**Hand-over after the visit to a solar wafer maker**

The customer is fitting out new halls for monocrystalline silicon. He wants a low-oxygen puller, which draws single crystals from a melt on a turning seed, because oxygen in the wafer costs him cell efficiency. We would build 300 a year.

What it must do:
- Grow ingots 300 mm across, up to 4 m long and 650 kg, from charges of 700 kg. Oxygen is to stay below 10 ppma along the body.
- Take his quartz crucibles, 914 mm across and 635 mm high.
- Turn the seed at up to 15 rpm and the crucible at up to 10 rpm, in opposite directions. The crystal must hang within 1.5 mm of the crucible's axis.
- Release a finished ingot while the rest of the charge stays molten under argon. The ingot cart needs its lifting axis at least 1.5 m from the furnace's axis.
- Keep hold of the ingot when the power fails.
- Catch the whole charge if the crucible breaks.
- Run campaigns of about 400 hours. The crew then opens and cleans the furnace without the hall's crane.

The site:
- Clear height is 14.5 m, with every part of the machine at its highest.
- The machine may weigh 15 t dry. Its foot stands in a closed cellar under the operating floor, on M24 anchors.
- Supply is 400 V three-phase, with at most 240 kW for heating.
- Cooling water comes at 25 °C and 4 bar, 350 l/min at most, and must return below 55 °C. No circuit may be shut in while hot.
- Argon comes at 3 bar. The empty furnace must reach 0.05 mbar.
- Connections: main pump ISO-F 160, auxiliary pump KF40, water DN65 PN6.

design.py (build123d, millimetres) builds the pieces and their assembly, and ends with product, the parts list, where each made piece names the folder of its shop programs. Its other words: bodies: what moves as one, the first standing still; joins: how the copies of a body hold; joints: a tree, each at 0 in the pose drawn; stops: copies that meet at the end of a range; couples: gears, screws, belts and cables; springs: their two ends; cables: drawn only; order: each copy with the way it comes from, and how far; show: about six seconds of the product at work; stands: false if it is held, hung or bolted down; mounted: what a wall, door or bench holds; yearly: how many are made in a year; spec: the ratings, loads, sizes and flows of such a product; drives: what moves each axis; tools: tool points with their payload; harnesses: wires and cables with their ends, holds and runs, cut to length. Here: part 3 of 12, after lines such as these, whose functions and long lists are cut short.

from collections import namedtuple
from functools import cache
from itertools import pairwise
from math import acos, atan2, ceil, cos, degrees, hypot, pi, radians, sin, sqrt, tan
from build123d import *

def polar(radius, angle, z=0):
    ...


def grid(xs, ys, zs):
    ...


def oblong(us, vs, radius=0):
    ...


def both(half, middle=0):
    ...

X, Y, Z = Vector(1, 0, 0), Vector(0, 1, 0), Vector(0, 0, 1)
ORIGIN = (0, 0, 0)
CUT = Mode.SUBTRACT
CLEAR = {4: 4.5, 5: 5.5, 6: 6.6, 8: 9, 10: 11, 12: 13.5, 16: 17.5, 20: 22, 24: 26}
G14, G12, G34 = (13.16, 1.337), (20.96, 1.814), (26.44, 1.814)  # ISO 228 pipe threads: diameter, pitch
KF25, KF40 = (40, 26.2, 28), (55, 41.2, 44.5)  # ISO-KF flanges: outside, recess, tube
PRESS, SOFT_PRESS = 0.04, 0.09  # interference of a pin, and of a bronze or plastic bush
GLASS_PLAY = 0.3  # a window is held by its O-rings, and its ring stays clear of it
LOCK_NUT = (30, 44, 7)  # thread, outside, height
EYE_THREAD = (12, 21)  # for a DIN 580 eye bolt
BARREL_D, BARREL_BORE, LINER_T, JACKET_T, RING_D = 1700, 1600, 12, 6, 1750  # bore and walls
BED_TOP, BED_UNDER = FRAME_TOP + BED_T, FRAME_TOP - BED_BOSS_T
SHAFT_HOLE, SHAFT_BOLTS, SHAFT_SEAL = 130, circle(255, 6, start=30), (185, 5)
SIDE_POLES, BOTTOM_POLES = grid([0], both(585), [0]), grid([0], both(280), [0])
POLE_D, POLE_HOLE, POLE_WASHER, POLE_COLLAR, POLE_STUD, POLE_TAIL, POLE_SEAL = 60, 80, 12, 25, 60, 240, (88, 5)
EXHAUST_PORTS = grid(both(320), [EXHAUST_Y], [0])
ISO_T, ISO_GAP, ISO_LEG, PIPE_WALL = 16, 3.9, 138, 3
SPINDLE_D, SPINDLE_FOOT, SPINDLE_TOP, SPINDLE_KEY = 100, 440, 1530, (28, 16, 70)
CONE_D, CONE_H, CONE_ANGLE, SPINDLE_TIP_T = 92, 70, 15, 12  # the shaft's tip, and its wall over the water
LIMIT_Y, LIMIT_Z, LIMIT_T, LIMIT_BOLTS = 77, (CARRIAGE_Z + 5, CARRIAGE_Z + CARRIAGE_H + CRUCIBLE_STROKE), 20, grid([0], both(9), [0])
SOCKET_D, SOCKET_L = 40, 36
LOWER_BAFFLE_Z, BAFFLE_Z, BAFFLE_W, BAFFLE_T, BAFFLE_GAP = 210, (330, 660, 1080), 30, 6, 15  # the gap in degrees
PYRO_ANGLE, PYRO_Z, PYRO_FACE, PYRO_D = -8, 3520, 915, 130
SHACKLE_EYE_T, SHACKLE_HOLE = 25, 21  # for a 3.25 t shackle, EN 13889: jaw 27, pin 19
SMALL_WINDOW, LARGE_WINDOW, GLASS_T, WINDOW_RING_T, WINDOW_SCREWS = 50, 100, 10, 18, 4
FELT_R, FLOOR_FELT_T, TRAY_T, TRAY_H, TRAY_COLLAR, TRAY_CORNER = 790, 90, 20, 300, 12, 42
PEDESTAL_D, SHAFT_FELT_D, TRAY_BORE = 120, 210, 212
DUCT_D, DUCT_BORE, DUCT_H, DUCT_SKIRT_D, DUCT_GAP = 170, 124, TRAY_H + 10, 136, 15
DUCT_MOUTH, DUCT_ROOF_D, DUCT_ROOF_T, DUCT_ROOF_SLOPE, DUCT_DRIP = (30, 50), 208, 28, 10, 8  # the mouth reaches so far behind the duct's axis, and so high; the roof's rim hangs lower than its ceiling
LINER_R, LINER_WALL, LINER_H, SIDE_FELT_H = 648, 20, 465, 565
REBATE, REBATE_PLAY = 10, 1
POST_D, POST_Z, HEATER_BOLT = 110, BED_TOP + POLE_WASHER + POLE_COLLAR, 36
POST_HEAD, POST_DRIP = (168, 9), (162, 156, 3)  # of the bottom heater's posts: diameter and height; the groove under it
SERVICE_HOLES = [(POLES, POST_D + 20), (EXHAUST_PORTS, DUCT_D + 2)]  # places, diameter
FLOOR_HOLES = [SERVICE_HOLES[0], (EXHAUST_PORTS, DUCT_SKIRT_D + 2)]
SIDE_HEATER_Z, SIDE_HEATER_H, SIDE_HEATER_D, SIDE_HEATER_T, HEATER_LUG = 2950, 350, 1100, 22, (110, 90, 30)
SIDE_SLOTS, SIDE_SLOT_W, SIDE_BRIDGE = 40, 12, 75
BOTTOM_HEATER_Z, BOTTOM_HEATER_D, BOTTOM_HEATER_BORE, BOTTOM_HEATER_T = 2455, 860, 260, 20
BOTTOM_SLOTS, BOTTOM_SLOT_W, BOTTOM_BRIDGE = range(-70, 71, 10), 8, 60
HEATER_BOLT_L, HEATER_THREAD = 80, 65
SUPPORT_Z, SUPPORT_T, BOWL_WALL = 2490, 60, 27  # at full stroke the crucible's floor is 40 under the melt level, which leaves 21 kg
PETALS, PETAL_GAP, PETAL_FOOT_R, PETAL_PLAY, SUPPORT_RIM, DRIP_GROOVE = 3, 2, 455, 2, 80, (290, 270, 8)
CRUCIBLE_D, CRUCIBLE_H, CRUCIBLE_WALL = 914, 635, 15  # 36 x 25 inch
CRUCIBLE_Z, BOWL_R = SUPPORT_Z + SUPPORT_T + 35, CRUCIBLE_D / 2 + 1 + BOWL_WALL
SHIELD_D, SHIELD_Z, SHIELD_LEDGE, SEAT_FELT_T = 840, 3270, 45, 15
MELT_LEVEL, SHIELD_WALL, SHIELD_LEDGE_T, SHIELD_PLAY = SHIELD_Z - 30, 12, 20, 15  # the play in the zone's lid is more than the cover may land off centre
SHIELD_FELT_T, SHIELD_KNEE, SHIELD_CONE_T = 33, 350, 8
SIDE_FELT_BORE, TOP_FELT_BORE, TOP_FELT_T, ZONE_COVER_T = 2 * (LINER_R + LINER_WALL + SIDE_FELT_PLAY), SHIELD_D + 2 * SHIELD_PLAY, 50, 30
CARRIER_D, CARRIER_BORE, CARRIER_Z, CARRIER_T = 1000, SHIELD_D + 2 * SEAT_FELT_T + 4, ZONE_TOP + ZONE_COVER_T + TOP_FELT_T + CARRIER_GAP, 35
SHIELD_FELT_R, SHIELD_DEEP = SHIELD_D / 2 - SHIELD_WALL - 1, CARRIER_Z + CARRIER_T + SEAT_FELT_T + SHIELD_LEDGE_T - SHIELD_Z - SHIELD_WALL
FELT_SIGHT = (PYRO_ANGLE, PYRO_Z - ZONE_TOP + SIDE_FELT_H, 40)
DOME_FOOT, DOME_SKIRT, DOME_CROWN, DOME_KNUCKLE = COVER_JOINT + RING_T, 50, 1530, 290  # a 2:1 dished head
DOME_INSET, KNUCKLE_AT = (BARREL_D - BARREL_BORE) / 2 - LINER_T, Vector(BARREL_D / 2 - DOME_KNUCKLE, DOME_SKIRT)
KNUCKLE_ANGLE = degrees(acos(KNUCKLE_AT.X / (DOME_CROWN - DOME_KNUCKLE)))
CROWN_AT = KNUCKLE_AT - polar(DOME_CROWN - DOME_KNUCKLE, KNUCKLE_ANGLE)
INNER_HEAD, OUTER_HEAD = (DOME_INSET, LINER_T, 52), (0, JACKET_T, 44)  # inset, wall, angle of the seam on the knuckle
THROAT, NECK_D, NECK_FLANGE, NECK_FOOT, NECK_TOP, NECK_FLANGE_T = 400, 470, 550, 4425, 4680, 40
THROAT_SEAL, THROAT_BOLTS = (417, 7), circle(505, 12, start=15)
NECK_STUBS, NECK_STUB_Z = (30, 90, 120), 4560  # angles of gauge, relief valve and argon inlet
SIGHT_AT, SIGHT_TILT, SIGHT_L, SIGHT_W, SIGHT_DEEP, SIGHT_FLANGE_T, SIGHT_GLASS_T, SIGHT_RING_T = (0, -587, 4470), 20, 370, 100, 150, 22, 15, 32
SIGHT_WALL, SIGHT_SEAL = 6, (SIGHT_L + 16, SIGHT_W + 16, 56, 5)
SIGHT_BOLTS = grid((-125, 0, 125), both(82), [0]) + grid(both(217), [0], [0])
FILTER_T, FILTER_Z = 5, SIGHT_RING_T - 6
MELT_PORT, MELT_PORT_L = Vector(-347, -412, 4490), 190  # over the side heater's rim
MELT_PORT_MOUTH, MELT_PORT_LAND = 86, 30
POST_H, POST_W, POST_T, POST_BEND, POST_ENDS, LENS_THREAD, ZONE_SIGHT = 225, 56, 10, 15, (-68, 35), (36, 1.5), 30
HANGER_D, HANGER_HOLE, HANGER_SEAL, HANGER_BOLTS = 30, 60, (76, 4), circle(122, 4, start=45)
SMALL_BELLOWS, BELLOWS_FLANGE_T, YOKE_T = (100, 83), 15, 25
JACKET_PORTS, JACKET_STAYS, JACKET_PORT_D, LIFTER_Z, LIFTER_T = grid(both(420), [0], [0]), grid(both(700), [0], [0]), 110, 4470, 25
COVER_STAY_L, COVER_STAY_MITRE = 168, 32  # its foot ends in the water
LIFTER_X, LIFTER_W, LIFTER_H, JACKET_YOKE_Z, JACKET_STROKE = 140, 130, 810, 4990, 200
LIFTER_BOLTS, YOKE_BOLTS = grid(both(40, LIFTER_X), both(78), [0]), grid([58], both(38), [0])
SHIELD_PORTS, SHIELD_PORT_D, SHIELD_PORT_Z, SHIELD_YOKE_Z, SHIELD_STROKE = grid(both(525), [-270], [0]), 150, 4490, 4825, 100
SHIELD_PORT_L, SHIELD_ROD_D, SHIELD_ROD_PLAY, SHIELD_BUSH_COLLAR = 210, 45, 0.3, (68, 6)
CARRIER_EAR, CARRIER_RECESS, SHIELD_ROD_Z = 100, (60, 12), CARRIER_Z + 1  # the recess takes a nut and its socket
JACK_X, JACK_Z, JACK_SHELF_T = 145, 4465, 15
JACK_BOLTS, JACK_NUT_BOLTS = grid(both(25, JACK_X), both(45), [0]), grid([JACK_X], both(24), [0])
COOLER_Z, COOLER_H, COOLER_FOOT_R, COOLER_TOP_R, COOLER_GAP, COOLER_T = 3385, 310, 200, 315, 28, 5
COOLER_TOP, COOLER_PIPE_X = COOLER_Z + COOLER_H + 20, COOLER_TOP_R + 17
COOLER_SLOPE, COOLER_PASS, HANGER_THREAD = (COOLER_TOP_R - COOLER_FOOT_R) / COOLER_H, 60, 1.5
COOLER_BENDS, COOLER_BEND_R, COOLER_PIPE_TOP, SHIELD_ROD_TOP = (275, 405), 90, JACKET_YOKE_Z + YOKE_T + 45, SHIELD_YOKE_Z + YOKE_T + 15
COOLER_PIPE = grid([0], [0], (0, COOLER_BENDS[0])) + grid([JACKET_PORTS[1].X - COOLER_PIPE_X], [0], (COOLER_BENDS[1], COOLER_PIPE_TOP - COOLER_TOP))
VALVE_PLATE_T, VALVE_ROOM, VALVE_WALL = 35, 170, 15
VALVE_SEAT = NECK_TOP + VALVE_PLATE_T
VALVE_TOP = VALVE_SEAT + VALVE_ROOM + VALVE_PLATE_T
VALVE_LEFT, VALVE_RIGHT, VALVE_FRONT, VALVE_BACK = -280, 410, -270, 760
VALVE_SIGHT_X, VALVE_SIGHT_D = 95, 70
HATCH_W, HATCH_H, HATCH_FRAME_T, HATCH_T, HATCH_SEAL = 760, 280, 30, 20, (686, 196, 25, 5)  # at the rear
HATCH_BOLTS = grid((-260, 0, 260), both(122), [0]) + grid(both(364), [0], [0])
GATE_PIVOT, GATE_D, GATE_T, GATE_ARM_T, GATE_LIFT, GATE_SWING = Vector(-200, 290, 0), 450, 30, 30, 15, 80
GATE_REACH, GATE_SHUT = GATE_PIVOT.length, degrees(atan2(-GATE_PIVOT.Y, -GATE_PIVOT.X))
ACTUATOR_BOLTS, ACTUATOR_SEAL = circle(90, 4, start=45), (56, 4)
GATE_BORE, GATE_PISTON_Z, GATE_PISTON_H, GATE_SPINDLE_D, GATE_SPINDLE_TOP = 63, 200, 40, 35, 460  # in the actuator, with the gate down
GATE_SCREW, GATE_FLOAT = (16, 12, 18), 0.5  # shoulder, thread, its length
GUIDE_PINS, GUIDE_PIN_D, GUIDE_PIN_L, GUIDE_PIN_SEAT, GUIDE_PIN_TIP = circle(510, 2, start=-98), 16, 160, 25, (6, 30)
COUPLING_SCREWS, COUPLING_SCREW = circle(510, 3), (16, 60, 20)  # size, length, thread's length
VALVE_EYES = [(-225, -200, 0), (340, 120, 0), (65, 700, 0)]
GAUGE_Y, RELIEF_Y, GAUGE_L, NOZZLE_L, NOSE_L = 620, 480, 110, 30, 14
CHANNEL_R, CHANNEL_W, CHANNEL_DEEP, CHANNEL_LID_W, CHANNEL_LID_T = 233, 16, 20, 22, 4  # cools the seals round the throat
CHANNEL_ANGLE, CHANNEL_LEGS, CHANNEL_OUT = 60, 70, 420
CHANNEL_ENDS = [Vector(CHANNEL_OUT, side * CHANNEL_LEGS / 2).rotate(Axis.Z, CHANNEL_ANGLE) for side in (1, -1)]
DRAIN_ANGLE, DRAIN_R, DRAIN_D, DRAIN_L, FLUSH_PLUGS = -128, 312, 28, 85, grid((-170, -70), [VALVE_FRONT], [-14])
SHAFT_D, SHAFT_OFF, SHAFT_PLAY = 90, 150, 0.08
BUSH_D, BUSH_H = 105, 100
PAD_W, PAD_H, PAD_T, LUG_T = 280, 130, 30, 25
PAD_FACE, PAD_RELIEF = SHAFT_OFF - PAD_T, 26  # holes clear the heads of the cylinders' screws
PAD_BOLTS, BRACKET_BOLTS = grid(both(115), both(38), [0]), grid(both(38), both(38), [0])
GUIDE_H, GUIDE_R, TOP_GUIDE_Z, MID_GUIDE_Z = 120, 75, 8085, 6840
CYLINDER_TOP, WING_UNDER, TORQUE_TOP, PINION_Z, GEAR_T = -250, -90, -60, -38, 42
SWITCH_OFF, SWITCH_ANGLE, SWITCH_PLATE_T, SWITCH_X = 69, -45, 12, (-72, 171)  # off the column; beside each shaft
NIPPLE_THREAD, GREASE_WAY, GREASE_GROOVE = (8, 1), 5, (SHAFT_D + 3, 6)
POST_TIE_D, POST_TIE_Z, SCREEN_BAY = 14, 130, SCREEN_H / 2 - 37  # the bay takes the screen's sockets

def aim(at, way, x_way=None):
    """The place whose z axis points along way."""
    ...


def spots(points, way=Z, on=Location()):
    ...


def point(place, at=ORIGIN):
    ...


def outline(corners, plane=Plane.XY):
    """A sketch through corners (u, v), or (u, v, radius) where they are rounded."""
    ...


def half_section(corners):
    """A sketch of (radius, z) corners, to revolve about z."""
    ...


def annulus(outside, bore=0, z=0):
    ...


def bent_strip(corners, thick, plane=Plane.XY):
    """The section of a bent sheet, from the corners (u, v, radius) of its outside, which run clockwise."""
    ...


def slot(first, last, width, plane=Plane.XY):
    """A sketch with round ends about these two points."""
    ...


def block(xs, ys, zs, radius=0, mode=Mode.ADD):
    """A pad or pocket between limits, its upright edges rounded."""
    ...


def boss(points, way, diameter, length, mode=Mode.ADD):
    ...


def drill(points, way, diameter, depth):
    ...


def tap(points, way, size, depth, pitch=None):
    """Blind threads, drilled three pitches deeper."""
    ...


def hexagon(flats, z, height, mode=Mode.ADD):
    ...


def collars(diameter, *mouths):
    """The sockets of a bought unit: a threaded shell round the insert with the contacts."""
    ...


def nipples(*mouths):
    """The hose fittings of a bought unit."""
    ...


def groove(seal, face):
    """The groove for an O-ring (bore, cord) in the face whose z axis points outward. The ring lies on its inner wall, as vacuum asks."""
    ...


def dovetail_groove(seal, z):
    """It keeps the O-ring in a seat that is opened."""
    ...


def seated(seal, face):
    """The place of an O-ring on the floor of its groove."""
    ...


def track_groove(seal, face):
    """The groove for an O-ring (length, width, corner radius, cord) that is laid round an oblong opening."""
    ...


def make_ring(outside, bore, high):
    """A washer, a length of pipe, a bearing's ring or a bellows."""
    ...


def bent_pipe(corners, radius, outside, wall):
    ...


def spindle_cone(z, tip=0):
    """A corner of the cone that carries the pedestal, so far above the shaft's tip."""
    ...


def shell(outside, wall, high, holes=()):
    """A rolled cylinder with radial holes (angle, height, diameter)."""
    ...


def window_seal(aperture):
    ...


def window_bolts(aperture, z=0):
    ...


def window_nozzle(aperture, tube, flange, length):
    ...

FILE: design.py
def make_barrel_nozzle():
    return window_nozzle(LARGE_WINDOW, PYRO_D, 200, PYRO_FACE - BARREL_BORE / 2 + 3)


def make_barrel_lug():
    """It takes a sling from the hook arm; its origin is on the jacket, under the flange."""
    with BuildPart() as piece:
        extrude(outline([(0, 0), (26, 0), (26, 40), (85, 40, 25), (85, -45, 20), (20, -110), (0, -110)]), SHACKLE_EYE_T / 2, both=True)
        with Locations((54, 6)):
            Hole(SHACKLE_HOLE / 2)
    return piece.part


def service_holes(holes, depth):
    for points, diameter in holes:
        drill(points, Z, diameter, depth)


def make_floor_felt():
    with BuildPart() as piece:
        extrude(annulus(2 * FELT_R, TRAY_BORE), FLOOR_FELT_T)
        service_holes(FLOOR_HOLES, FLOOR_FELT_T)
    return piece.part


def make_shaft_felt():
    """It sleeves the pedestal from the base plate to just under the bottom heater."""
    return make_ring(SHAFT_FELT_D, SHAFT_HOLE, BOTTOM_HEATER_Z - BED_TOP - 10)


def liner_rim(z):
    """The rebate on which a liner stacks, from the outside inward."""
    step = LINER_R + REBATE - REBATE_PLAY / 2
    return [(LINER_R + LINER_WALL, z), (step, z), (step, z + REBATE), (LINER_R, z + REBATE)]


def liner_foot(inner):
    return [(inner, REBATE + REBATE_PLAY), (LINER_R + REBATE, REBATE + REBATE_PLAY), (LINER_R + REBATE, 0)]


def tray_well():
    """The room between the tray's wall and the collars round shaft, posts and ducts."""
    with BuildSketch() as sketch:
        add(annulus(2 * LINER_R, TRAY_BORE + 2 * TRAY_COLLAR))
        for points, diameter in SERVICE_HOLES:
            with Locations(*points):
                Circle(diameter / 2 + TRAY_COLLAR, mode=CUT)
        fillet([corner for corner in sketch.face().outer_wire().vertices() if abs(corner.Y) > 1 and hypot(corner.X, corner.Y) > LINER_R - 0.01], TRAY_CORNER)
    return sketch.sketch


def tray_blank():
    with BuildPart() as piece:
        revolve(half_section([(TRAY_BORE / 2, 0), (LINER_R + LINER_WALL, 0), *liner_rim(TRAY_H), (LINER_R, TRAY_H), (TRAY_BORE / 2, TRAY_H)]), Axis.Z)
    return piece.part


def make_spill_tray():
    """Every hole has a collar up to the brim, so it holds the whole charge."""
    with BuildPart() as piece:
        add(tray_blank())
        extrude(Pos(0, 0, TRAY_T) * tray_well(), TRAY_H - TRAY_T, mode=CUT)
        service_holes(SERVICE_HOLES, TRAY_H + REBATE)
    return piece.part


def make_exhaust_duct():
    """It stands on the floor felt. Its thin skirt lines the felt's hole, and ends clear of the base plate.
    It opens toward the furnace's axis, which lies at -x, under a roof that sheds melt past the tray's collar."""
    bore, skirt, foot = DUCT_BORE / 2, DUCT_SKIRT_D / 2, DUCT_GAP - FLOOR_FELT_T
    wall, rim, ceiling = DUCT_D / 2, DUCT_ROOF_D / 2, DUCT_H + DUCT_MOUTH[1]
    with BuildPart() as piece:
        revolve(half_section([(bore, foot), (skirt, foot), (skirt, 0), (wall, 0), (wall, ceiling), (bore, ceiling)]), Axis.Z)
        block((-DUCT_D, DUCT_MOUTH[0]), both(DUCT_D), (DUCT_H, ceiling + 1), mode=CUT)
        revolve(half_section([(0, ceiling), (wall, ceiling), (rim, ceiling - DUCT_DRIP), (rim, ceiling + rim), (0, ceiling + rim)]), Axis.Z)
        extrude(Pos(-EXHAUST_PORTS[0].length, 0, DUCT_H) * annulus(3 * LINER_R, 2 * (LINER_R - 8)), 2 * DUCT_ROOF_D, mode=CUT)  # clear of the liner
        split(bisect_by=Plane(Pos(0, 0, ceiling + DUCT_ROOF_T) * Rot(0, -DUCT_ROOF_SLOPE, 0)), keep=Keep.BOTTOM)
    return piece.part


def make_hot_liner():
    with BuildPart() as piece:
        revolve(half_section([*liner_foot(LINER_R), (LINER_R + LINER_WALL, 0), *liner_rim(LINER_H)]), Axis.Z)
    return piece.part


def make_side_felt():
    return make_ring(2 * FELT_R, SIDE_FELT_BORE, SIDE_FELT_H)


def make_sight_felt():
    """Through its hole the liner is seen from the barrel's window."""
    return shell(2 * FELT_R, FELT_R - SIDE_FELT_BORE / 2, SIDE_FELT_H, [FELT_SIGHT])


def make_zone_cover():
    inner = TOP_FELT_BORE / 2
    with BuildPart() as piece:
        revolve(half_section([*liner_foot(inner), (FELT_R, 0), (FELT_R, ZONE_COVER_T), (inner, ZONE_COVER_T)]), Axis.Z)
        drill([(MELT_PORT.X, MELT_PORT.Y, 0)], Z, ZONE_SIGHT, ZONE_COVER_T)
    return piece.part


def make_top_felt():
    with BuildPart() as piece:
        extrude(annulus(2 * FELT_R, TOP_FELT_BORE), TOP_FELT_T)
        drill([(MELT_PORT.X, MELT_PORT.Y, 0)], Z, ZONE_SIGHT, TOP_FELT_T)  # the pyrometer looks through here at the side heater's rim
    return piece.part


def heater_post(top):
    with BuildPart() as piece:
        extrude(annulus(POST_D), top - POST_Z)
        tap([ORIGIN], Z, POLE_D, POLE_STUD + 4, 4)
        tap([(0, 0, top - POST_Z)], -Z, HEATER_BOLT, HEATER_THREAD, 4)
    return piece.part


def make_side_heater_post():
    return heater_post(SIDE_HEATER_Z)


def make_bottom_heater_post():
    """Melt drips off its head, outside the spill tray's collar."""
    under = BOTTOM_HEATER_Z - POST_Z - POST_HEAD[1]
    with BuildPart() as piece:
        add(heater_post(BOTTOM_HEATER_Z))
        extrude(annulus(POST_HEAD[0], POST_D, under), POST_HEAD[1])
        extrude(annulus(*POST_DRIP[:2], under), POST_DRIP[2], mode=CUT)
    return piece.part


def make_heater_bolt():
    r = HEATER_BOLT / 2
    with BuildPart() as piece:
        revolve(half_section([(0, -HEATER_BOLT_L), (r - 3, -HEATER_BOLT_L), (r, 3 - HEATER_BOLT_L), (r, 0), (30, 0), (30, 24), (0, 24)]), Axis.Z)
        block(both(30), both(5), (14, 24), mode=CUT)
    return piece.part


def side_slot(k):
    """The heights between which the k-th slot runs: they come from the top and from the foot in turn."""
    end = SIDE_BRIDGE + SIDE_SLOT_W / 2
    return (-SIDE_SLOT_W, SIDE_HEATER_H - end) if k % 2 else (end, SIDE_HEATER_H + SIDE_SLOT_W)


def make_side_heater():
    """Short and set high, so that the crucible's floor stays cool and gives off little oxygen. Two meanders from lug to lug make 23 milliohms."""
    with BuildPart() as piece:
        extrude(annulus(SIDE_HEATER_D, SIDE_HEATER_D - 2 * SIDE_HEATER_T), SIDE_HEATER_H)
        for pole in SIDE_POLES:
            block(both(HEATER_LUG[0] / 2), both(HEATER_LUG[1] / 2, pole.Y), (0, HEATER_LUG[2]))
        fillet([edge for edge in piece.edges().filter_by(Axis.Z) if abs(edge.length - HEATER_LUG[2]) < 0.01], 16)
        drill(SIDE_POLES, Z, HEATER_BOLT + 2, HEATER_LUG[2])
        for k in range(SIDE_SLOTS // 2):
            extrude(Rot(0, 0, 360 * k / SIDE_SLOTS) * slot(*[(0, z) for z in side_slot(k)], SIDE_SLOT_W, Plane.YZ), SIDE_HEATER_D, both=True, mode=CUT)
    return piece.part


def bottom_slots():
    """The two ends of each slot: they come from the bore and from the rim in turn."""
    bore, rim, end = BOTTOM_HEATER_BORE / 2, BOTTOM_HEATER_D / 2, BOTTOM_BRIDGE + BOTTOM_SLOT_W / 2
    return [[polar(r, angle + half) for r in ((bore + end, rim + BOTTOM_SLOT_W) if k % 2 else (bore - BOTTOM_SLOT_W, rim - end))]
            for half in (0, 180) for k, angle in enumerate(BOTTOM_SLOTS)]


def make_bottom_heater():
    """Two meanders from post to post make 28 milliohms."""
    with BuildPart() as piece:
        extrude(annulus(BOTTOM_HEATER_D, BOTTOM_HEATER_BORE), BOTTOM_HEATER_T)
        drill(BOTTOM_POLES, Z, HEATER_BOLT + 2, BOTTOM_HEATER_T)
        extrude([slot(*ends, BOTTOM_SLOT_W).face() for ends in bottom_slots()], BOTTOM_HEATER_T, Z, mode=CUT)
    return piece.part


def make_pedestal_rod():
    """Its origin is on the shaft's tip. The cone centres it, and drives it by the crucible's weight."""
    r, high, mouth = PEDESTAL_D / 2, SUPPORT_Z - SPINDLE_TOP, 5 - CONE_H
    with BuildPart() as piece:
        revolve(half_section([(0, 3), spindle_cone(3), spindle_cone(mouth), (r, mouth), (r, high), (44.9, high), (44.9, high + 35), (0, high + 35)]), Axis.Z)
    return piece.part


def make_support_tray():
    """Its rim holds the susceptor's petals, with room to spread. A leak drips off at the groove, outside the spill tray's middle collar."""
    seat, brim = PETAL_FOOT_R + PETAL_PLAY, SUPPORT_T + SUPPORT_RIM
    with BuildPart() as piece:
        revolve(half_section([(0, 37), (45, 37), (45, 0), (150, 0), (330, 35), (BOWL_R, 35), (BOWL_R, brim), (seat, brim), (seat, SUPPORT_T), (0, SUPPORT_T)]), Axis.Z)
        extrude(annulus(*DRIP_GROOVE[:2]), DRIP_GROOVE[2], mode=CUT)
    return piece.part


def bowl(out, top, lift=0):
    """The crucible's outside from the axis to the rim, moved out by so much."""
    r = CRUCIBLE_D / 2
    return [(0, lift - out), (230 + 0.21 * out, lift - out, 600 + out), (r + out, lift + 100 - 0.65 * out, 150 + out), (r + out, top)]


def susceptor_bowl():
    top, foot = CRUCIBLE_H - 40, SUPPORT_Z + SUPPORT_T - CRUCIBLE_Z
    with BuildPart() as piece:
        revolve(half_section([(0, foot), (PETAL_FOOT_R, foot), (PETAL_FOOT_R, foot + SUPPORT_RIM + 5), (BOWL_R, 135), (BOWL_R, top), *bowl(1, top, 1)[::-1]]), Axis.Z)
    return piece.part


def petal_flanks():
    """The two sawn faces of the petal on +x, looking outward."""
    return [Plane(way * -PETAL_GAP / 2, z_dir=way) for way in (polar(1, angle) for angle in both(90 + 180 / PETALS))]


def make_susceptor():
    """One of three petals, which part as they cool on the rigid quartz."""
    with BuildPart() as piece:
        add(Rot(0, 0, 180) * susceptor_bowl())
        for flank in petal_flanks():
            split(bisect_by=flank, keep=Keep.BOTTOM)
    return piece.part


def make_crucible():
    with BuildPart() as piece:
        revolve(half_section([*bowl(0, CRUCIBLE_H), *bowl(-CRUCIBLE_WALL, CRUCIBLE_H)[::-1]]), Axis.Z)
    return piece.part


def make_melt():
    with BuildPart() as piece:
        revolve(half_section([*bowl(-CRUCIBLE_WALL - 1, 240, -1), (0, 240)]), Axis.Z)
    return piece.part


# ---- Cover, cooling jacket and heat shield ----
def dome_arcs(inset):
    """Start, middle and end of the knuckle and of the crown, so far inside the outer face."""
    neck = degrees(acos(NECK_D / 2 / (DOME_CROWN - inset)))
    return ([KNUCKLE_AT + polar(DOME_KNUCKLE - inset, a) for a in (0, KNUCKLE_ANGLE / 2, KNUCKLE_ANGLE)],
            [CROWN_AT + polar(DOME_CROWN - inset, a) for a in (KNUCKLE_ANGLE, (KNUCKLE_ANGLE + neck) / 2, neck)])


def dome_socket(angle, centre, radius, rise):
    """The place of a water socket that stands square on the knuckle or the crown, and rises by so many degrees."""
    way = polar(1, rise)
    at = centre + way * (radius - JACKET_T - 1)
    return Rot(0, 0, angle) * aim((at.X, 0, DOME_FOOT + at.Y), Vector(way.X, 0, way.Y))


def dome_section(inset, thick, plane=Plane.XY):
    (outer_knuckle, outer_crown), (inner_knuckle, inner_crown) = dome_arcs(inset), dome_arcs(inset + thick)
    with BuildSketch(plane) as sketch:
        with BuildLine():
            for arc in (outer_knuckle, outer_crown, inner_knuckle, inner_crown):
                ThreePointArc(*arc)
            Line(outer_crown[2], inner_crown[2])
            Polyline(outer_knuckle[0], (outer_knuckle[0].X, 0), (inner_knuckle[0].X, 0), inner_knuckle[0])
        make_face()
    return sketch.sketch


def dome_seam(angle):
    """Two points on the seam between a head's dome and its knuckle ring, square to the wall."""
    return tuple(KNUCKLE_AT)[:2], tuple(KNUCKLE_AT + polar(2 * DOME_KNUCKLE, angle))[:2]


def beyond_seam(angle):
    return [*dome_seam(angle), (BARREL_D, -10), (KNUCKLE_AT.X, -10)]


def within_seam(angle):
    return [*dome_seam(angle), (0, DOME_CROWN), (0, 0)]


def knuckle_ring(inset, thick, seam, sockets=()):
    with BuildPart() as piece:
        revolve(dome_section(inset, thick, Plane.XZ) & half_section(beyond_seam(seam)), Axis.Z)
        socket_holes(sockets)
    return piece.part


def socket_holes(places):
    for place in places:
        extrude(Pos(0, 0, -DOME_FOOT) * place * annulus(SOCKET_D), 20, both=True, mode=CUT)


def make_outer_knuckle():
    return knuckle_ring(*OUTER_HEAD, DOME_SOCKETS[:1])


def make_inner_knuckle():
    return knuckle_ring(*INNER_HEAD)


def dished_head(inset, thick, seam):
    with BuildPart() as piece:
        revolve(dome_section(inset, thick, Plane.XZ) & half_section(within_seam(seam)), Axis.Z)
        drill(JACKET_PORTS + [Vector(MELT_PORT.X, MELT_PORT.Y)], Z, JACKET_PORT_D, DOME_CROWN)
        drill(SHIELD_PORTS, Z, SHIELD_PORT_D, DOME_CROWN)
        drill([point(CAMERA_PORT) - Z * DOME_FOOT], -CAMERA_WAY, JACKET_PORT_D, MELT_PORT_L)
        with BuildSketch(Plane(Pos(0, 0, -DOME_FOOT) * SIGHT)):
            SlotOverall(SIGHT_L + 2 * SIGHT_WALL, SIGHT_W + 2 * SIGHT_WALL)
        extrude(amount=-2 * SIGHT_DEEP, mode=CUT)
    return piece.part


def make_outer_dome():
    with BuildPart() as piece:
        add(dished_head(*OUTER_HEAD))
        drill(JACKET_STAYS, Z, JACKET_PORT_D, DOME_CROWN)
        socket_holes(DOME_SOCKETS[1:])
    return piece.part


def make_inner_dome():
    return dished_head(*INNER_HEAD)


def make_cover_divider():
    """It stands between the two domes, so that the water has to go once round the cover."""
    with BuildPart() as piece:
        extrude(dome_section(DOME_INSET - BAFFLE_W, BAFFLE_W), BAFFLE_T / 2, both=True)
    return piece.part


def make_cover_neck():
    high = NECK_TOP - NECK_FOOT
    with BuildPart() as piece:
        revolve(half_section([(THROAT / 2, 0), (NECK_D / 2, 0), (NECK_D / 2, high - NECK_FLANGE_T), (NECK_FLANGE / 2, high - NECK_FLANGE_T),
                              (NECK_FLANGE / 2, high), (THROAT / 2, high)]), Axis.Z)
        groove(THROAT_SEAL, Pos(0, 0, high))
        drill([p + Z * high for p in THROAT_BOLTS], -Z, CLEAR[12], NECK_FLANGE_T)
        for angle in NECK_STUBS:
            drill([Z * (NECK_STUB_Z - NECK_FOOT)], polar(1, angle), KF25[2], NECK_D)
    return piece.part


def make_cover_rib():
    start, middle, end = dome_arcs(0)[1]
    with BuildPart() as piece:
        with BuildSketch():
            with BuildLine():
                ThreePointArc(start - end, middle - end, ORIGIN)
                Polyline(ORIGIN, (0, 110), (40, 110), start - end + Y * 25, start - end)
            make_face()
        extrude(amount=15, both=True)
        with Locations((70, 50)):
            Hole(15)  # takes a shackle until the valve is bolted on
    return piece.part


def sight_frame(outside, inside, thick):
    """An oblong ring, so much larger than the clear opening."""
    with BuildPart() as piece:
        with BuildSketch():
            SlotOverall(SIGHT_L + outside, SIGHT_W + outside)
            if inside is not None:
                SlotOverall(SIGHT_L + inside, SIGHT_W + inside, mode=CUT)
        extrude(amount=thick)
    return piece.part


def make_sight_nozzle():
    return sight_frame(2 * SIGHT_WALL, 0, SIGHT_DEEP)


def make_sight_flange():
    with BuildPart() as piece:
        add(sight_frame(90, 0, SIGHT_FLANGE_T))
        track_groove(SIGHT_SEAL, Pos(0, 0, SIGHT_FLANGE_T))
        drill(SIGHT_BOLTS, Z, 8, SIGHT_FLANGE_T)
    return piece.part


def make_sight_glass():
    return sight_frame(39.5, None, SIGHT_GLASS_T)


def make_sight_ring():
    with BuildPart() as piece:
        add(sight_frame(90, 0, SIGHT_RING_T))
        add(sight_frame(40, None, SIGHT_GLASS_T + GLASS_PLAY), mode=CUT)
        add(Pos(0, 0, FILTER_Z) * sight_frame(40, None, SIGHT_RING_T), mode=CUT)
        track_groove(SIGHT_SEAL, aim(Z * SIGHT_GLASS_T, -Z))
        drill(SIGHT_BOLTS, Z, CLEAR[8], SIGHT_RING_T)
    return piece.part


def make_sight_filter():
    """A guard pane, bedded in the ring with silicone. Its inner face is gilt: it throws back 97% of the melt's infrared, and dims its glare."""
    return sight_frame(37, None, FILTER_T)


def make_melt_port():
    """Its bore widens toward the melt, which gives the camera 7 degrees to each side."""
    with BuildPart() as piece:
        add(window_nozzle(SMALL_WINDOW, JACKET_PORT_D, 150, MELT_PORT_L))
        revolve(half_section([(0, -MELT_PORT_L), (MELT_PORT_MOUTH / 2, -MELT_PORT_L), (SMALL_WINDOW / 2, -MELT_PORT_LAND), (0, -MELT_PORT_LAND)]), Axis.Z, mode=CUT)
    return piece.part


def make_lens_stand():
    """A bent strap that holds the pyrometer or the camera over its window, with a hole for a cable tie."""
    with BuildPart() as piece:
        extrude(bent_strip([(POST_ENDS[0], 0), (POST_ENDS[0], POST_H + POST_T, POST_BEND + POST_T), (POST_ENDS[1], POST_H + POST_T)], POST_T, Plane.XZ), POST_W / 2, both=True)
        drill([Z * POST_H], Z, LENS_THREAD[0], POST_T)
        drill([(POST_ENDS[0], POST_W / 2 - POST_TIE_D, POST_TIE_Z)], X, POST_TIE_D, POST_T)
    return piece.part


def make_camera():
    with BuildPart() as piece:
        revolve(half_section([(0, -80), (17, -80), (17, -30), (18, -30), (18, 0), (0, 0)]), Axis.Z)
        block(both(22), both(22), (0, 42), 4)
        collars(12, CAMERA_SOCKET)
    return piece.part


def make_pyrometer():
    with BuildPart() as piece:
        revolve(half_section([(0, -190), (17, -190), (17, -30), (18, -30), (18, 0), (23, 0), (23, 12), (8, 12), (8, 26), (0, 26)]), Axis.Z)
    return piece.part


def make_jacket_port():
    return make_ring(JACKET_PORT_D, HANGER_HOLE, 110)


def make_cover_stay():
    with BuildPart() as piece:
        extrude(annulus(JACKET_PORT_D), -2 * COVER_STAY_L)
        split(bisect_by=Plane(Pos(0, 0, -COVER_STAY_L) * Rot(0, COVER_STAY_MITRE, 0)))
    return piece.part


def make_lifter_base():
    with BuildPart() as piece:
        extrude(outline([(-75, -72, 40), (70, -95), (215, -95), (340, -55, 40), (340, 55, 40), (215, 95), (70, 95), (-75, 72, 40)]), LIFTER_T)
        Hole(HANGER_HOLE / 2)
        tap([p + Z * LIFTER_T for p in HANGER_BOLTS], -Z, 6, 14)
        drill(LIFTER_BOLTS, Z, 10, LIFTER_T)
        mount_holes(LIFTER_MOUNT)
    return piece.part


def make_shield_port():
    with BuildPart() as piece:
        extrude(annulus(SHIELD_PORT_D, HANGER_HOLE), -SHIELD_PORT_L)
        drill([ORIGIN], -Z, SHIELD_BUSH_COLLAR[0] + 0.5, SHIELD_BUSH_COLLAR[1] + 0.2)
        tap(HANGER_BOLTS, -Z, 6, 14)
    return piece.part


def make_shield_bush():
    """The rods stand 270 before the shield's middle, so each bush takes a moment of 270 N m. The bellows' flange shuts its collar in."""
    bore, r, collar, foot = (SHIELD_ROD_D + SHIELD_ROD_PLAY) / 2, HANGER_HOLE / 2 - 0.04, SHIELD_BUSH_COLLAR[0] / 2, 40 - SHIELD_PORT_L
    with BuildPart() as piece:
        revolve(half_section([(bore, foot), (r, foot), (r, 0), (collar, 0), (collar, SHIELD_BUSH_COLLAR[1]), (bore, SHIELD_BUSH_COLLAR[1])]), Axis.Z)
    return piece.part


def make_jack_shelf():
    with BuildPart() as piece:
        block((30, JACK_X + 45), both(58), (-JACK_SHELF_T, 0), 8)
        Hole(SHIELD_PORT_D / 2)
        drill(JACK_BOLTS, -Z, 8, JACK_SHELF_T)
    return piece.part


@cache
def make_bellows_flange():
    with BuildPart() as piece:
        extrude(annulus(140, HANGER_HOLE), BELLOWS_FLANGE_T)
        groove(HANGER_SEAL, aim(ORIGIN, -Z))
        drill(HANGER_BOLTS, Z, CLEAR[6], BELLOWS_FLANGE_T)
    return piece.part


def make_jacket_bellows():  # edge-welded diaphragms, drawn as their envelope
    return make_ring(*SMALL_BELLOWS, JACKET_YOKE_Z - LIFTER_Z - LIFTER_T - BELLOWS_FLANGE_T)


def make_shield_bellows():  # edge-welded diaphragms, drawn as their envelope
    return make_ring(*SMALL_BELLOWS, SHIELD_YOKE_Z - SHIELD_PORT_Z - BELLOWS_FLANGE_T)


def make_lifter():
    with BuildPart() as piece:
        block(both(LIFTER_W / 2, LIFTER_X), both(LIFTER_W / 2), (0, LIFTER_H), 10)
        block(both(LIFTER_W / 2, LIFTER_X), both(92), (0, 20), 10)
        block((LIFTER_X - LIFTER_W / 2, LIFTER_X), both(20), (JACKET_YOKE_Z - LIFTER_Z, LIFTER_H - 15), mode=CUT)
        for side in (-1, 1):
            block(both(5, LIFTER_X), both(5, side * LIFTER_W / 2), (40, LIFTER_H - 20), mode=CUT)
        drill(LIFTER_BOLTS, Z, CLEAR[10], 20)
        collars(17, LIFTER_SOCKETS[0])
        collars(12, LIFTER_SOCKETS[1])
    return piece.part


def make_lifter_slide():
    with BuildPart() as piece:
        block((40, LIFTER_X - LIFTER_W / 2 - 0.5), both(50), (0, 75))
        block((40, LIFTER_X - 0.1), both(19.9), (0, 75))
        tap(YOKE_BOLTS, Z, 8, 23)
    return piece.part


def yoke(reach, bolts, hole):
    """It closes a bellows and carries a hanger, which an O-ring seals and a set screw keeps from turning."""
    with BuildPart() as piece:
        block((-56, reach), both(56), (0, YOKE_T), 30)
        Hole(HANGER_D / 2 + 0.05)
        drill([Z * 3], Z, HANGER_D + 4.5, 4)
        drill([Z * 16], -Y, 8, 56)
        drill(bolts, Z, hole, YOKE_T)
    return piece.part


def make_jacket_yoke():
    return yoke(74, YOKE_BOLTS, CLEAR[8])


def make_shield_yoke():
    with BuildPart() as piece:
        add(yoke(JACK_X + 40, JACK_NUT_BOLTS, 6))
        drill([X * JACK_X], Z, 26, YOKE_T)
    return piece.part


def make_shield_jack():
    top = SHIELD_YOKE_Z + YOKE_T + SHIELD_STROKE - JACK_Z
    with BuildPart() as piece:
        block(both(38, JACK_X), both(56), (0, 12), 6)
        block(both(38, JACK_X), both(34), (0, 95), 8)
        boss([(JACK_X, 0, 48)], X, 66, 105)
        boss([X * JACK_X], Z, 24, top)
        drill(JACK_BOLTS, Z, CLEAR[8], 12)
        collars(17, JACK_SOCKET)
    return piece.part


def make_jack_nut():
    with BuildPart() as piece:
        boss([X * JACK_X], -Z, 62, 10)
        boss([X * JACK_X], -Z, 36, 40)
        drill([X * JACK_X], -Z, 24.1, 40)
        drill(JACK_NUT_BOLTS, -Z, CLEAR[6], 10)
    return piece.part

def cone_radius(out, z, outside=False):
    return COOLER_FOOT_R + out + COOLER_SLOPE * z + outside * COOLER_T * hypot(1, COOLER_SLOPE)


def cooler_cone(out):
    with BuildPart() as piece:
        revolve(half_section([(cone_radius(out, z, outside), z) for z, outside in ((0, False), (0, True), (COOLER_H, True), (COOLER_H, False))]), Axis.Z)
    return piece.part


def make_cooler_inner_cone():
    return cooler_cone(0)


def make_cooler_outer_cone():
    return cooler_cone(COOLER_GAP)


def make_cooler_divider():
    """The water goes down one half of the cooler, under the two dividers, and up the other."""
    with BuildPart() as piece:
        extrude(outline([*[(cone_radius(COOLER_GAP, z), z) for z in (COOLER_PASS, COOLER_H)], *[(cone_radius(0.5, z, True), z) for z in (COOLER_H, COOLER_PASS)]]),
                COOLER_T / 2, both=True)
    return piece.part


def make_cooler_foot_ring():
    return make_ring(2 * (COOLER_FOOT_R + COOLER_GAP + COOLER_T), 2 * COOLER_FOOT_R, 15)


def make_cooler_top_ring():
    with BuildPart() as piece:
        extrude(annulus(2 * COOLER_PIPE_X + 42, 2 * COOLER_PIPE_X - 42), 20)
        drill(grid(both(COOLER_PIPE_X), [0], [0]), Z, 20, 20)
    return piece.part


def make_cooler_pipe():
    return bent_pipe(COOLER_PIPE, COOLER_BEND_R, HANGER_D, 4)


def make_shield_rod():
    with BuildPart() as piece:
        extrude(annulus(HANGER_D), SHIELD_ROD_TOP - SHIELD_ROD_Z)
        chamfer(piece.edges().filter_by(GeomType.CIRCLE), 1.5)
        extrude(annulus(SHIELD_ROD_D, z=CARRIER_Z + CARRIER_T - SHIELD_ROD_Z), SHIELD_YOKE_Z - CARRIER_Z - CARRIER_T)
    return piece.part


def make_shield_carrier():
    """It hangs above the top felt and touches no graphite. Two nuts hold it on the rods, so it comes down with the shield on it."""
    with BuildPart() as piece:
        with BuildSketch():
            Circle(CARRIER_D / 2)
            for port in SHIELD_PORTS:
                SlotCenterPoint(port / 2, port, CARRIER_EAR)
            Circle(CARRIER_BORE / 2, mode=CUT)
        extrude(amount=CARRIER_T)
        drill(SHIELD_PORTS, Z, HANGER_D + 0.5, CARRIER_T)
        drill(SHIELD_PORTS, Z, *CARRIER_RECESS)
    return piece.part


def make_seat_felt():
    """It keeps the shield's heat from the carrier's bore and top."""
    r, rim, top = SHIELD_D / 2 + 1, SHIELD_D / 2 + SHIELD_LEDGE, CARRIER_T + SEAT_FELT_T
    with BuildPart() as piece:
        revolve(half_section([(r, 0), (r + SEAT_FELT_T, 0), (r + SEAT_FELT_T, CARRIER_T), (rim, CARRIER_T), (rim, top), (r, top)]), Axis.Z)
    return piece.part


def make_heat_shield():
    r, top = SHIELD_D / 2, SHIELD_WALL + SHIELD_DEEP
    with BuildPart() as piece:
        revolve(half_section([(180, 0), (330, 0, 40), (r, 90, 40), (r, top - SHIELD_LEDGE_T), (r + SHIELD_LEDGE, top - SHIELD_LEDGE_T), (r + SHIELD_LEDGE, top),
                              (r - SHIELD_WALL, top), (r - SHIELD_WALL, 95), (325, SHIELD_WALL), (195, SHIELD_WALL), (195, 25), (180, 25)]), Axis.Z)
    return piece.part


def make_shield_felt():
    """It runs up to the shield's flange, past the zone's lid."""
    r, bore, top = SHIELD_FELT_R, SHIELD_FELT_R - SHIELD_FELT_T, SHIELD_DEEP - SHIELD_CONE_T - 1
    with BuildPart() as piece:
        revolve(half_section([(210, 0), (324, 0), (r, 83), (r, top), (bore, top), (bore, SHIELD_KNEE), (263, 50), (210, 50)]), Axis.Z)
    return piece.part


def make_shield_cone():
    """It lines the felt up to the flange, where its lip covers it."""
    r, knee, lip = SHIELD_FELT_R - SHIELD_FELT_T - 1, SHIELD_KNEE + 6, SHIELD_DEEP - SHIELD_CONE_T
    with BuildPart() as piece:
        revolve(half_section([(196, 0), (208, 0), (208, 52), (261, 52), (r, knee), (r, lip), (SHIELD_FELT_R, lip), (SHIELD_FELT_R, SHIELD_DEEP),
                              (r - SHIELD_CONE_T, SHIELD_DEEP), (r - SHIELD_CONE_T, knee + 11), (253, 63), (196, 63)]), Axis.Z)
    return piece.part


def outward(ports, z):
    """The places of a pair of lifters, their x axes pointing away from each other."""
    return [Pos(p + Z * z) * Rot(0, 0, 180 * (p.X < 0)) for p in ports]


def window_seals(aperture, faces):
    return [face * seated(window_seal(aperture), side) for face in faces for side in (Location(), aim(Z * GLASS_T, -Z))]


def window_screws(aperture, faces):
    return [place for face in faces for place in spots(window_bolts(aperture, WINDOW_RING_T), Z, face)]


# ---- Isolation valve ----
def valve_plan(inset=0, back=VALVE_BACK):
    with BuildSketch() as sketch:
        add(outline([(VALVE_LEFT, back + inset), (VALVE_LEFT, VALVE_FRONT, 100), (170, VALVE_FRONT, 60), (VALVE_RIGHT, 73, 600), (VALVE_RIGHT, back + inset)]))
        if inset:
            offset(amount=-inset)
    return sketch.sketch


def channel_plan(width, drained):
    """A loop round the throat, whose two legs lead to the rear."""
    with BuildSketch() as sketch:
        add(annulus(2 * CHANNEL_R + width, 2 * CHANNEL_R - width))
        with Locations(Rot(0, 0, CHANNEL_ANGLE) * Pos(CHANNEL_R, 0)):
            Rectangle(CHANNEL_LEGS, CHANNEL_LEGS, mode=CUT)
        for end in CHANNEL_ENDS:
            add(slot(end - polar(CHANNEL_OUT - sqrt(CHANNEL_R**2 - CHANNEL_LEGS**2 / 4), CHANNEL_ANGLE), end, width))
        if drained:
            add(slot(polar(CHANNEL_R + 2, DRAIN_ANGLE), polar(DRAIN_R, DRAIN_ANGLE), width))
    return sketch.sketch


def water_channel(way, drained):
    """Cut from z = 0, with a rebate for its lid."""
    extrude(channel_plan(CHANNEL_W, drained), CHANNEL_DEEP, way, mode=CUT)
    extrude(channel_plan(CHANNEL_LID_W, drained), CHANNEL_LID_T, way, mode=CUT)


def channel_lid(drained):
    with BuildPart() as piece:
        extrude(channel_plan(CHANNEL_LID_W - 0.6, drained), CHANNEL_LID_T)
        drill(CHANNEL_ENDS, Z, 13, CHANNEL_LID_T)
        if drained:
            drill([polar(DRAIN_R, DRAIN_ANGLE)], Z, 10, CHANNEL_LID_T)
    return piece.part


def make_floor_lid():
    return channel_lid(True)


def make_roof_lid():
    return channel_lid(False)


def make_drain_nipple():
    with BuildPart() as piece:
        extrude(annulus(DRAIN_D, 10), DRAIN_L)
        tap([Z * DRAIN_L], -Z, G12[0], 15, G12[1])
    return piece.part


def flush_depth(mouth):
    return round(-mouth.Y - sqrt(CHANNEL_R**2 - mouth.X**2))


def make_valve_floor():
    """The shut gate is cooled through this seat."""
    with BuildPart() as piece:
        extrude(valve_plan(), VALVE_PLATE_T)
        Hole(THROAT / 2)
        dovetail_groove(THROAT_SEAL, VALVE_PLATE_T)
        tap(THROAT_BOLTS, Z, 12, 23)
        water_channel(Z, True)
    return piece.part


def make_valve_wall():
    with BuildPart() as piece:
        extrude(valve_plan(), VALVE_ROOM)
        extrude(valve_plan(VALVE_WALL), VALVE_ROOM, mode=CUT)
        drill([(VALVE_SIGHT_X, VALVE_FRONT, VALVE_ROOM / 2)], Y, VALVE_SIGHT_D, VALVE_WALL)
        drill(grid([VALVE_RIGHT], (GAUGE_Y, RELIEF_Y), [VALVE_ROOM / 2]), -X, KF25[2], VALVE_WALL)
    return piece.part


def make_valve_roof():
    with BuildPart() as piece:
        extrude(valve_plan(), -VALVE_PLATE_T)
        Hole(THROAT / 2)
        dovetail_groove(THROAT_SEAL, 0)
        drill([GATE_PIVOT], -Z, 44, VALVE_PLATE_T)
        groove(ACTUATOR_SEAL, Pos(GATE_PIVOT))
        tap([GATE_PIVOT + p.rotate(Axis.Z, GATE_SHUT) for p in ACTUATOR_BOLTS], -Z, 8, 18)
        drill(GUIDE_PINS, -Z, GUIDE_PIN_D - PRESS, GUIDE_PIN_SEAT)
        tap(COUPLING_SCREWS, -Z, COUPLING_SCREW[0], COUPLING_SCREW[2] + 2)
        tap(VALVE_EYES, -Z, *EYE_THREAD)
        water_channel(-Z, False)
        for mouth in FLUSH_PLUGS:
            drill([mouth], Y, 10, flush_depth(mouth))
        tap(FLUSH_PLUGS, Y, G12[0], 15, G12[1])
    return piece.part


def make_guide_pin():
    r = GUIDE_PIN_D / 2
    with BuildPart() as piece:
        revolve(half_section([(0, 0), (r - 1, 0), (r, 1), (r, GUIDE_PIN_L - GUIDE_PIN_TIP[1]), (GUIDE_PIN_TIP[0] / 2, GUIDE_PIN_L), (0, GUIDE_PIN_L)]), Axis.Z)
    return piece.part


def make_valve_sight():
    return window_nozzle(SMALL_WINDOW, VALVE_SIGHT_D, SMALL_WINDOW + 54, VALVE_WALL + 22)


def make_hatch_frame():
    with BuildPart() as piece:
        block(both(HATCH_W / 2), both(HATCH_H / 2), (0, HATCH_FRAME_T), 20)
        block(both((VALVE_RIGHT - VALVE_LEFT) / 2 - VALVE_WALL), both(VALVE_ROOM / 2), (0, HATCH_FRAME_T), 12, CUT)
        track_groove(HATCH_SEAL, Pos(0, 0, HATCH_FRAME_T))
        tap([p + Z * HATCH_FRAME_T for p in HATCH_BOLTS], -Z, 10, 18)
    return piece.part


def make_valve_hatch():
    with BuildPart() as piece:
        block(both(HATCH_W / 2), both(HATCH_H / 2), (0, HATCH_T), 20)
        drill(HATCH_BOLTS, Z, CLEAR[10], HATCH_T)
        tap([(0, -HATCH_H / 2, HATCH_T / 2)], Y, *EYE_THREAD)
    return piece.part


def make_gate_disc():
    """It hangs on one shoulder screw and rocks on its land, so that it finds its seat."""
    with BuildPart() as piece:
        revolve(half_section([(0, 0), (GATE_D / 2, 0), (GATE_D / 2, 18), (16, GATE_T), (0, GATE_T)]), Axis.Z)
        tap([Z * GATE_T], -Z, GATE_SCREW[1], GATE_SCREW[2] + 1)
    return piece.part


def make_gate_screw():
    """ISO 7379; its origin is on its shoulder."""
    shoulder, thread, length = GATE_SCREW
    with BuildPart() as piece:
        extrude(annulus(thread), -length)
        extrude(annulus(shoulder - 0.03), GATE_ARM_T)
        extrude(annulus(24, z=GATE_ARM_T), 11)
        hexagon(8, GATE_ARM_T + 5, 6, CUT)
    return piece.part


def make_gate_arm():
    with BuildPart() as piece:
        extrude(outline([(-38, -38, 30), (GATE_REACH + 45, -45, 25), (GATE_REACH + 45, 45, 25), (-38, 38, 30)]), GATE_ARM_T)
        Hole(GATE_SPINDLE_D / 2)
        block((0, 20.8), both(5), (0, GATE_ARM_T), mode=CUT)  # keyway, DIN 6885
        drill([X * GATE_REACH], Z, GATE_SCREW[0] + 0.5, GATE_ARM_T)
        drill([(GATE_REACH, 0, GATE_ARM_T)], -Z, 26, GATE_FLOAT)
    return piece.part


def make_gate_actuator():
    """Shaft seal, lifting cylinder and turning unit, one above the other. At 6 bar it lifts with 1290 N; the gate asks 600."""
    with BuildPart() as piece:
        revolve(half_section([(0, 0), (55, 0), (55, 12), (34, 12), (34, 150), (22, 150), (22, 410), (30, 410), (30, 630), (20, 630), (20, 690),
                              (34, 690), (34, 745), (0, 745)]), Axis.Z)
        block((-55, 45), (-150, 90), (150, 295), 8)
        drill([ORIGIN], Z, GATE_SPINDLE_D + 0.1, GATE_SPINDLE_TOP + GATE_LIFT + 5)
        drill([Z * (GATE_PISTON_Z - 2)], Z, GATE_BORE, GATE_PISTON_H + GATE_LIFT + 2)
        drill(ACTUATOR_BOLTS, Z, CLEAR[8], 12)
        collars(12, *GATE_SOCKETS[:3])
        nipples(GATE_SOCKETS[3])
    return piece.part


def make_gate_spindle():
    """Its origin is under the collar against which a nut clamps the gate arm."""
    r, thread, end = GATE_SPINDLE_D / 2, LOCK_NUT[0] / 2, -GATE_ARM_T - LOCK_NUT[2] - 2
    low, high, top = (VALVE_TOP - VALVE_SEAT - GATE_T - GATE_ARM_T + z for z in (GATE_PISTON_Z, GATE_PISTON_Z + GATE_PISTON_H, GATE_SPINDLE_TOP))
    with BuildPart() as piece:
        revolve(half_section([(0, end), (thread, end), (thread, 1 - GATE_ARM_T), (r, 1 - GATE_ARM_T), (r, 0), (r + 4, 0), (r + 4, 10), (r, 10),
                              (r, low), (12, low), (12, high), (r, high), (r, top), (0, top)]), Axis.Z)
        block((0, 20.5), both(5), (2 - GATE_ARM_T, -2))
    return piece.part


def kf_stub(size, length):
    """ISO-KF flange on a weld stub; its face is at z = 0."""
    flange, recess, tube = (d / 2 for d in size)
    with BuildPart() as piece:
        revolve(half_section([(recess, 0), (flange, 0), (flange, -3), (tube, -3 - (flange - tube) * tan(radians(15))), (tube, -length),
                              (recess - 1.1, -length), (recess - 1.1, -2.5), (recess, -2.5)]), Axis.Z)
    return piece.part


def make_kf_ring(size):
    with BuildPart() as piece:
        extrude(annulus(size[1] - 0.2, size[1] - 2.2, -2), ISO_GAP + 4)
        extrude(annulus(size[0] - 1, size[1] - 2.2), ISO_GAP)
    return piece.part


def make_kf_clamp(size):
    """One of two like halves, with its wing screw. It lies on the +y side; its origin is between the flanges."""
    rim, bore = size[0] / 2, size[2] / 2
    flanks = [(r, ISO_GAP / 2 + 3 + (rim - r) * tan(radians(15))) for r in (bore, rim + 2)]
    with BuildPart() as piece:
        revolve(half_section([(bore, 9), *flanks, *[(r, -z) for r, z in flanks[::-1]], (bore, -9), (rim + 8, -9), (rim + 8, 9)]), Axis.Z, 180)
        for side in (-1, 1):
            block(both(7, side * (rim + 11)), (0, 9), both(7))
        boss([(rim + 13, 9, 0)], Y, 9, 14)
        block(both(2, rim + 13), (19, 31), both(12))
    return piece.part


def make_kf_unit(body, length, bore):
    """A gauge, valve or hose nozzle on a KF25 flange whose face is at z = 0."""
    with BuildPart() as piece:
        add(kf_stub(KF25, 22))
        extrude(annulus(body, z=-22), 22 - length)
        extrude(annulus(14, z=-length), -NOSE_L)
        drill([ORIGIN], -Z, 5, bore)
    return piece.part


# ---- Lifts and arms ----
def make_column_pad():
    with BuildPart() as piece:
        extrude(outline(oblong(both(PAD_W / 2), both(PAD_H / 2), 8)), PAD_T)
        drill(PAD_BOLTS, Z, 16, PAD_T)
        drill(BRACKET_BOLTS, Z, PAD_RELIEF, PAD_T)
    return piece.part


def pad_holes(z):
    """The bolt holes of a foot that sits on a column pad."""
    drill([(p.X, PAD_FACE, z + p.Y) for p in PAD_BOLTS], -Y, CLEAR[16], LUG_T)


def grease_hole(radius, z):
    """For a nipple on the -x side of a bush's housing."""
    tap([(-radius, 0, z)], X, NIPPLE_THREAD[0], 8, NIPPLE_THREAD[1])
    drill([(-radius, 0, z)], X, GREASE_WAY, radius)


def make_grease_nipple():
    """DIN 71412 A."""
    with BuildPart() as piece:
        extrude(annulus(NIPPLE_THREAD[0]), -5.5)
        hexagon(9, 0, 3)
        revolve(half_section([(0, 3), (3.5, 3), (2.4, 6), (3.25, 7.5), (2, 10), (0, 10)]), Axis.Z)
    return piece.part


def make_switch_bracket():
    """A limit switch hangs under its origin and senses the arm's knuckle or a shoe at one end of the lift."""
    with BuildPart() as piece:
        extrude(outline([(-30, -30, 5), (-7, -30, 5), (80, SWITCH_OFF - 12, 5), (80, SWITCH_OFF), (-30, SWITCH_OFF)]), SWITCH_PLATE_T)
        drill([point(switch, p) for switch in HANGING_SWITCHES for p in LIMIT_BOLTS], Z, 4, SWITCH_PLATE_T)
    return piece.part


@cache
def make_shaft_guide():
    with BuildPart() as piece:
        foot = PAD_FACE - LUG_T
        extrude(outline([(-GUIDE_R, 0), (GUIDE_R, 0), (GUIDE_R, foot, 20), (PAD_W / 2, foot), (PAD_W / 2, PAD_FACE),
                         (-PAD_W / 2, PAD_FACE), (-PAD_W / 2, foot), (-GUIDE_R, foot, 20)]), GUIDE_H / 2, both=True)
        Cylinder(GUIDE_R, GUIDE_H)
        Hole(BUSH_D / 2)
        pad_holes(0)
        grease_hole(GUIDE_R, 0)
    return piece.part


@cache
def make_shaft_bush():
    with BuildPart() as piece:
        extrude(annulus(BUSH_D + SOFT_PRESS, SHAFT_D + SOFT_PRESS), BUSH_H)  # pressing it in closes the bore by as much
        chamfer(piece.edges().filter_by(GeomType.CIRCLE), 1)
        drill([Z * (BUSH_H - GREASE_GROOVE[1]) / 2], Z, *GREASE_GROOVE)
        drill([Z * BUSH_H / 2], -X, GREASE_WAY, BUSH_D)
    return piece.part


def cylinder_feet(size):
    return (CYLINDER_TOP - PAD_H / 2, CYLINDER_TOP - size[0] + PAD_H / 2)


def cylinder_bolts(size):
    return [Vector(p.X, PAD_FACE - LUG_T, z + p.Y) for z in cylinder_feet(size) for p in BRACKET_BOLTS]


def oil_ports(size):
    return grid([size[1] / 2], [-20], (CYLINDER_TOP - size[0] + 28, CYLINDER_TOP - 28))


def make_cylinder_bracket():
    with BuildPart() as piece:
        block(both(PAD_W / 2), both(PAD_H / 2), (0, LUG_T), 8)
        drill(PAD_BOLTS + BRACKET_BOLTS, Z, CLEAR[16], LUG_T)
    return piece.part
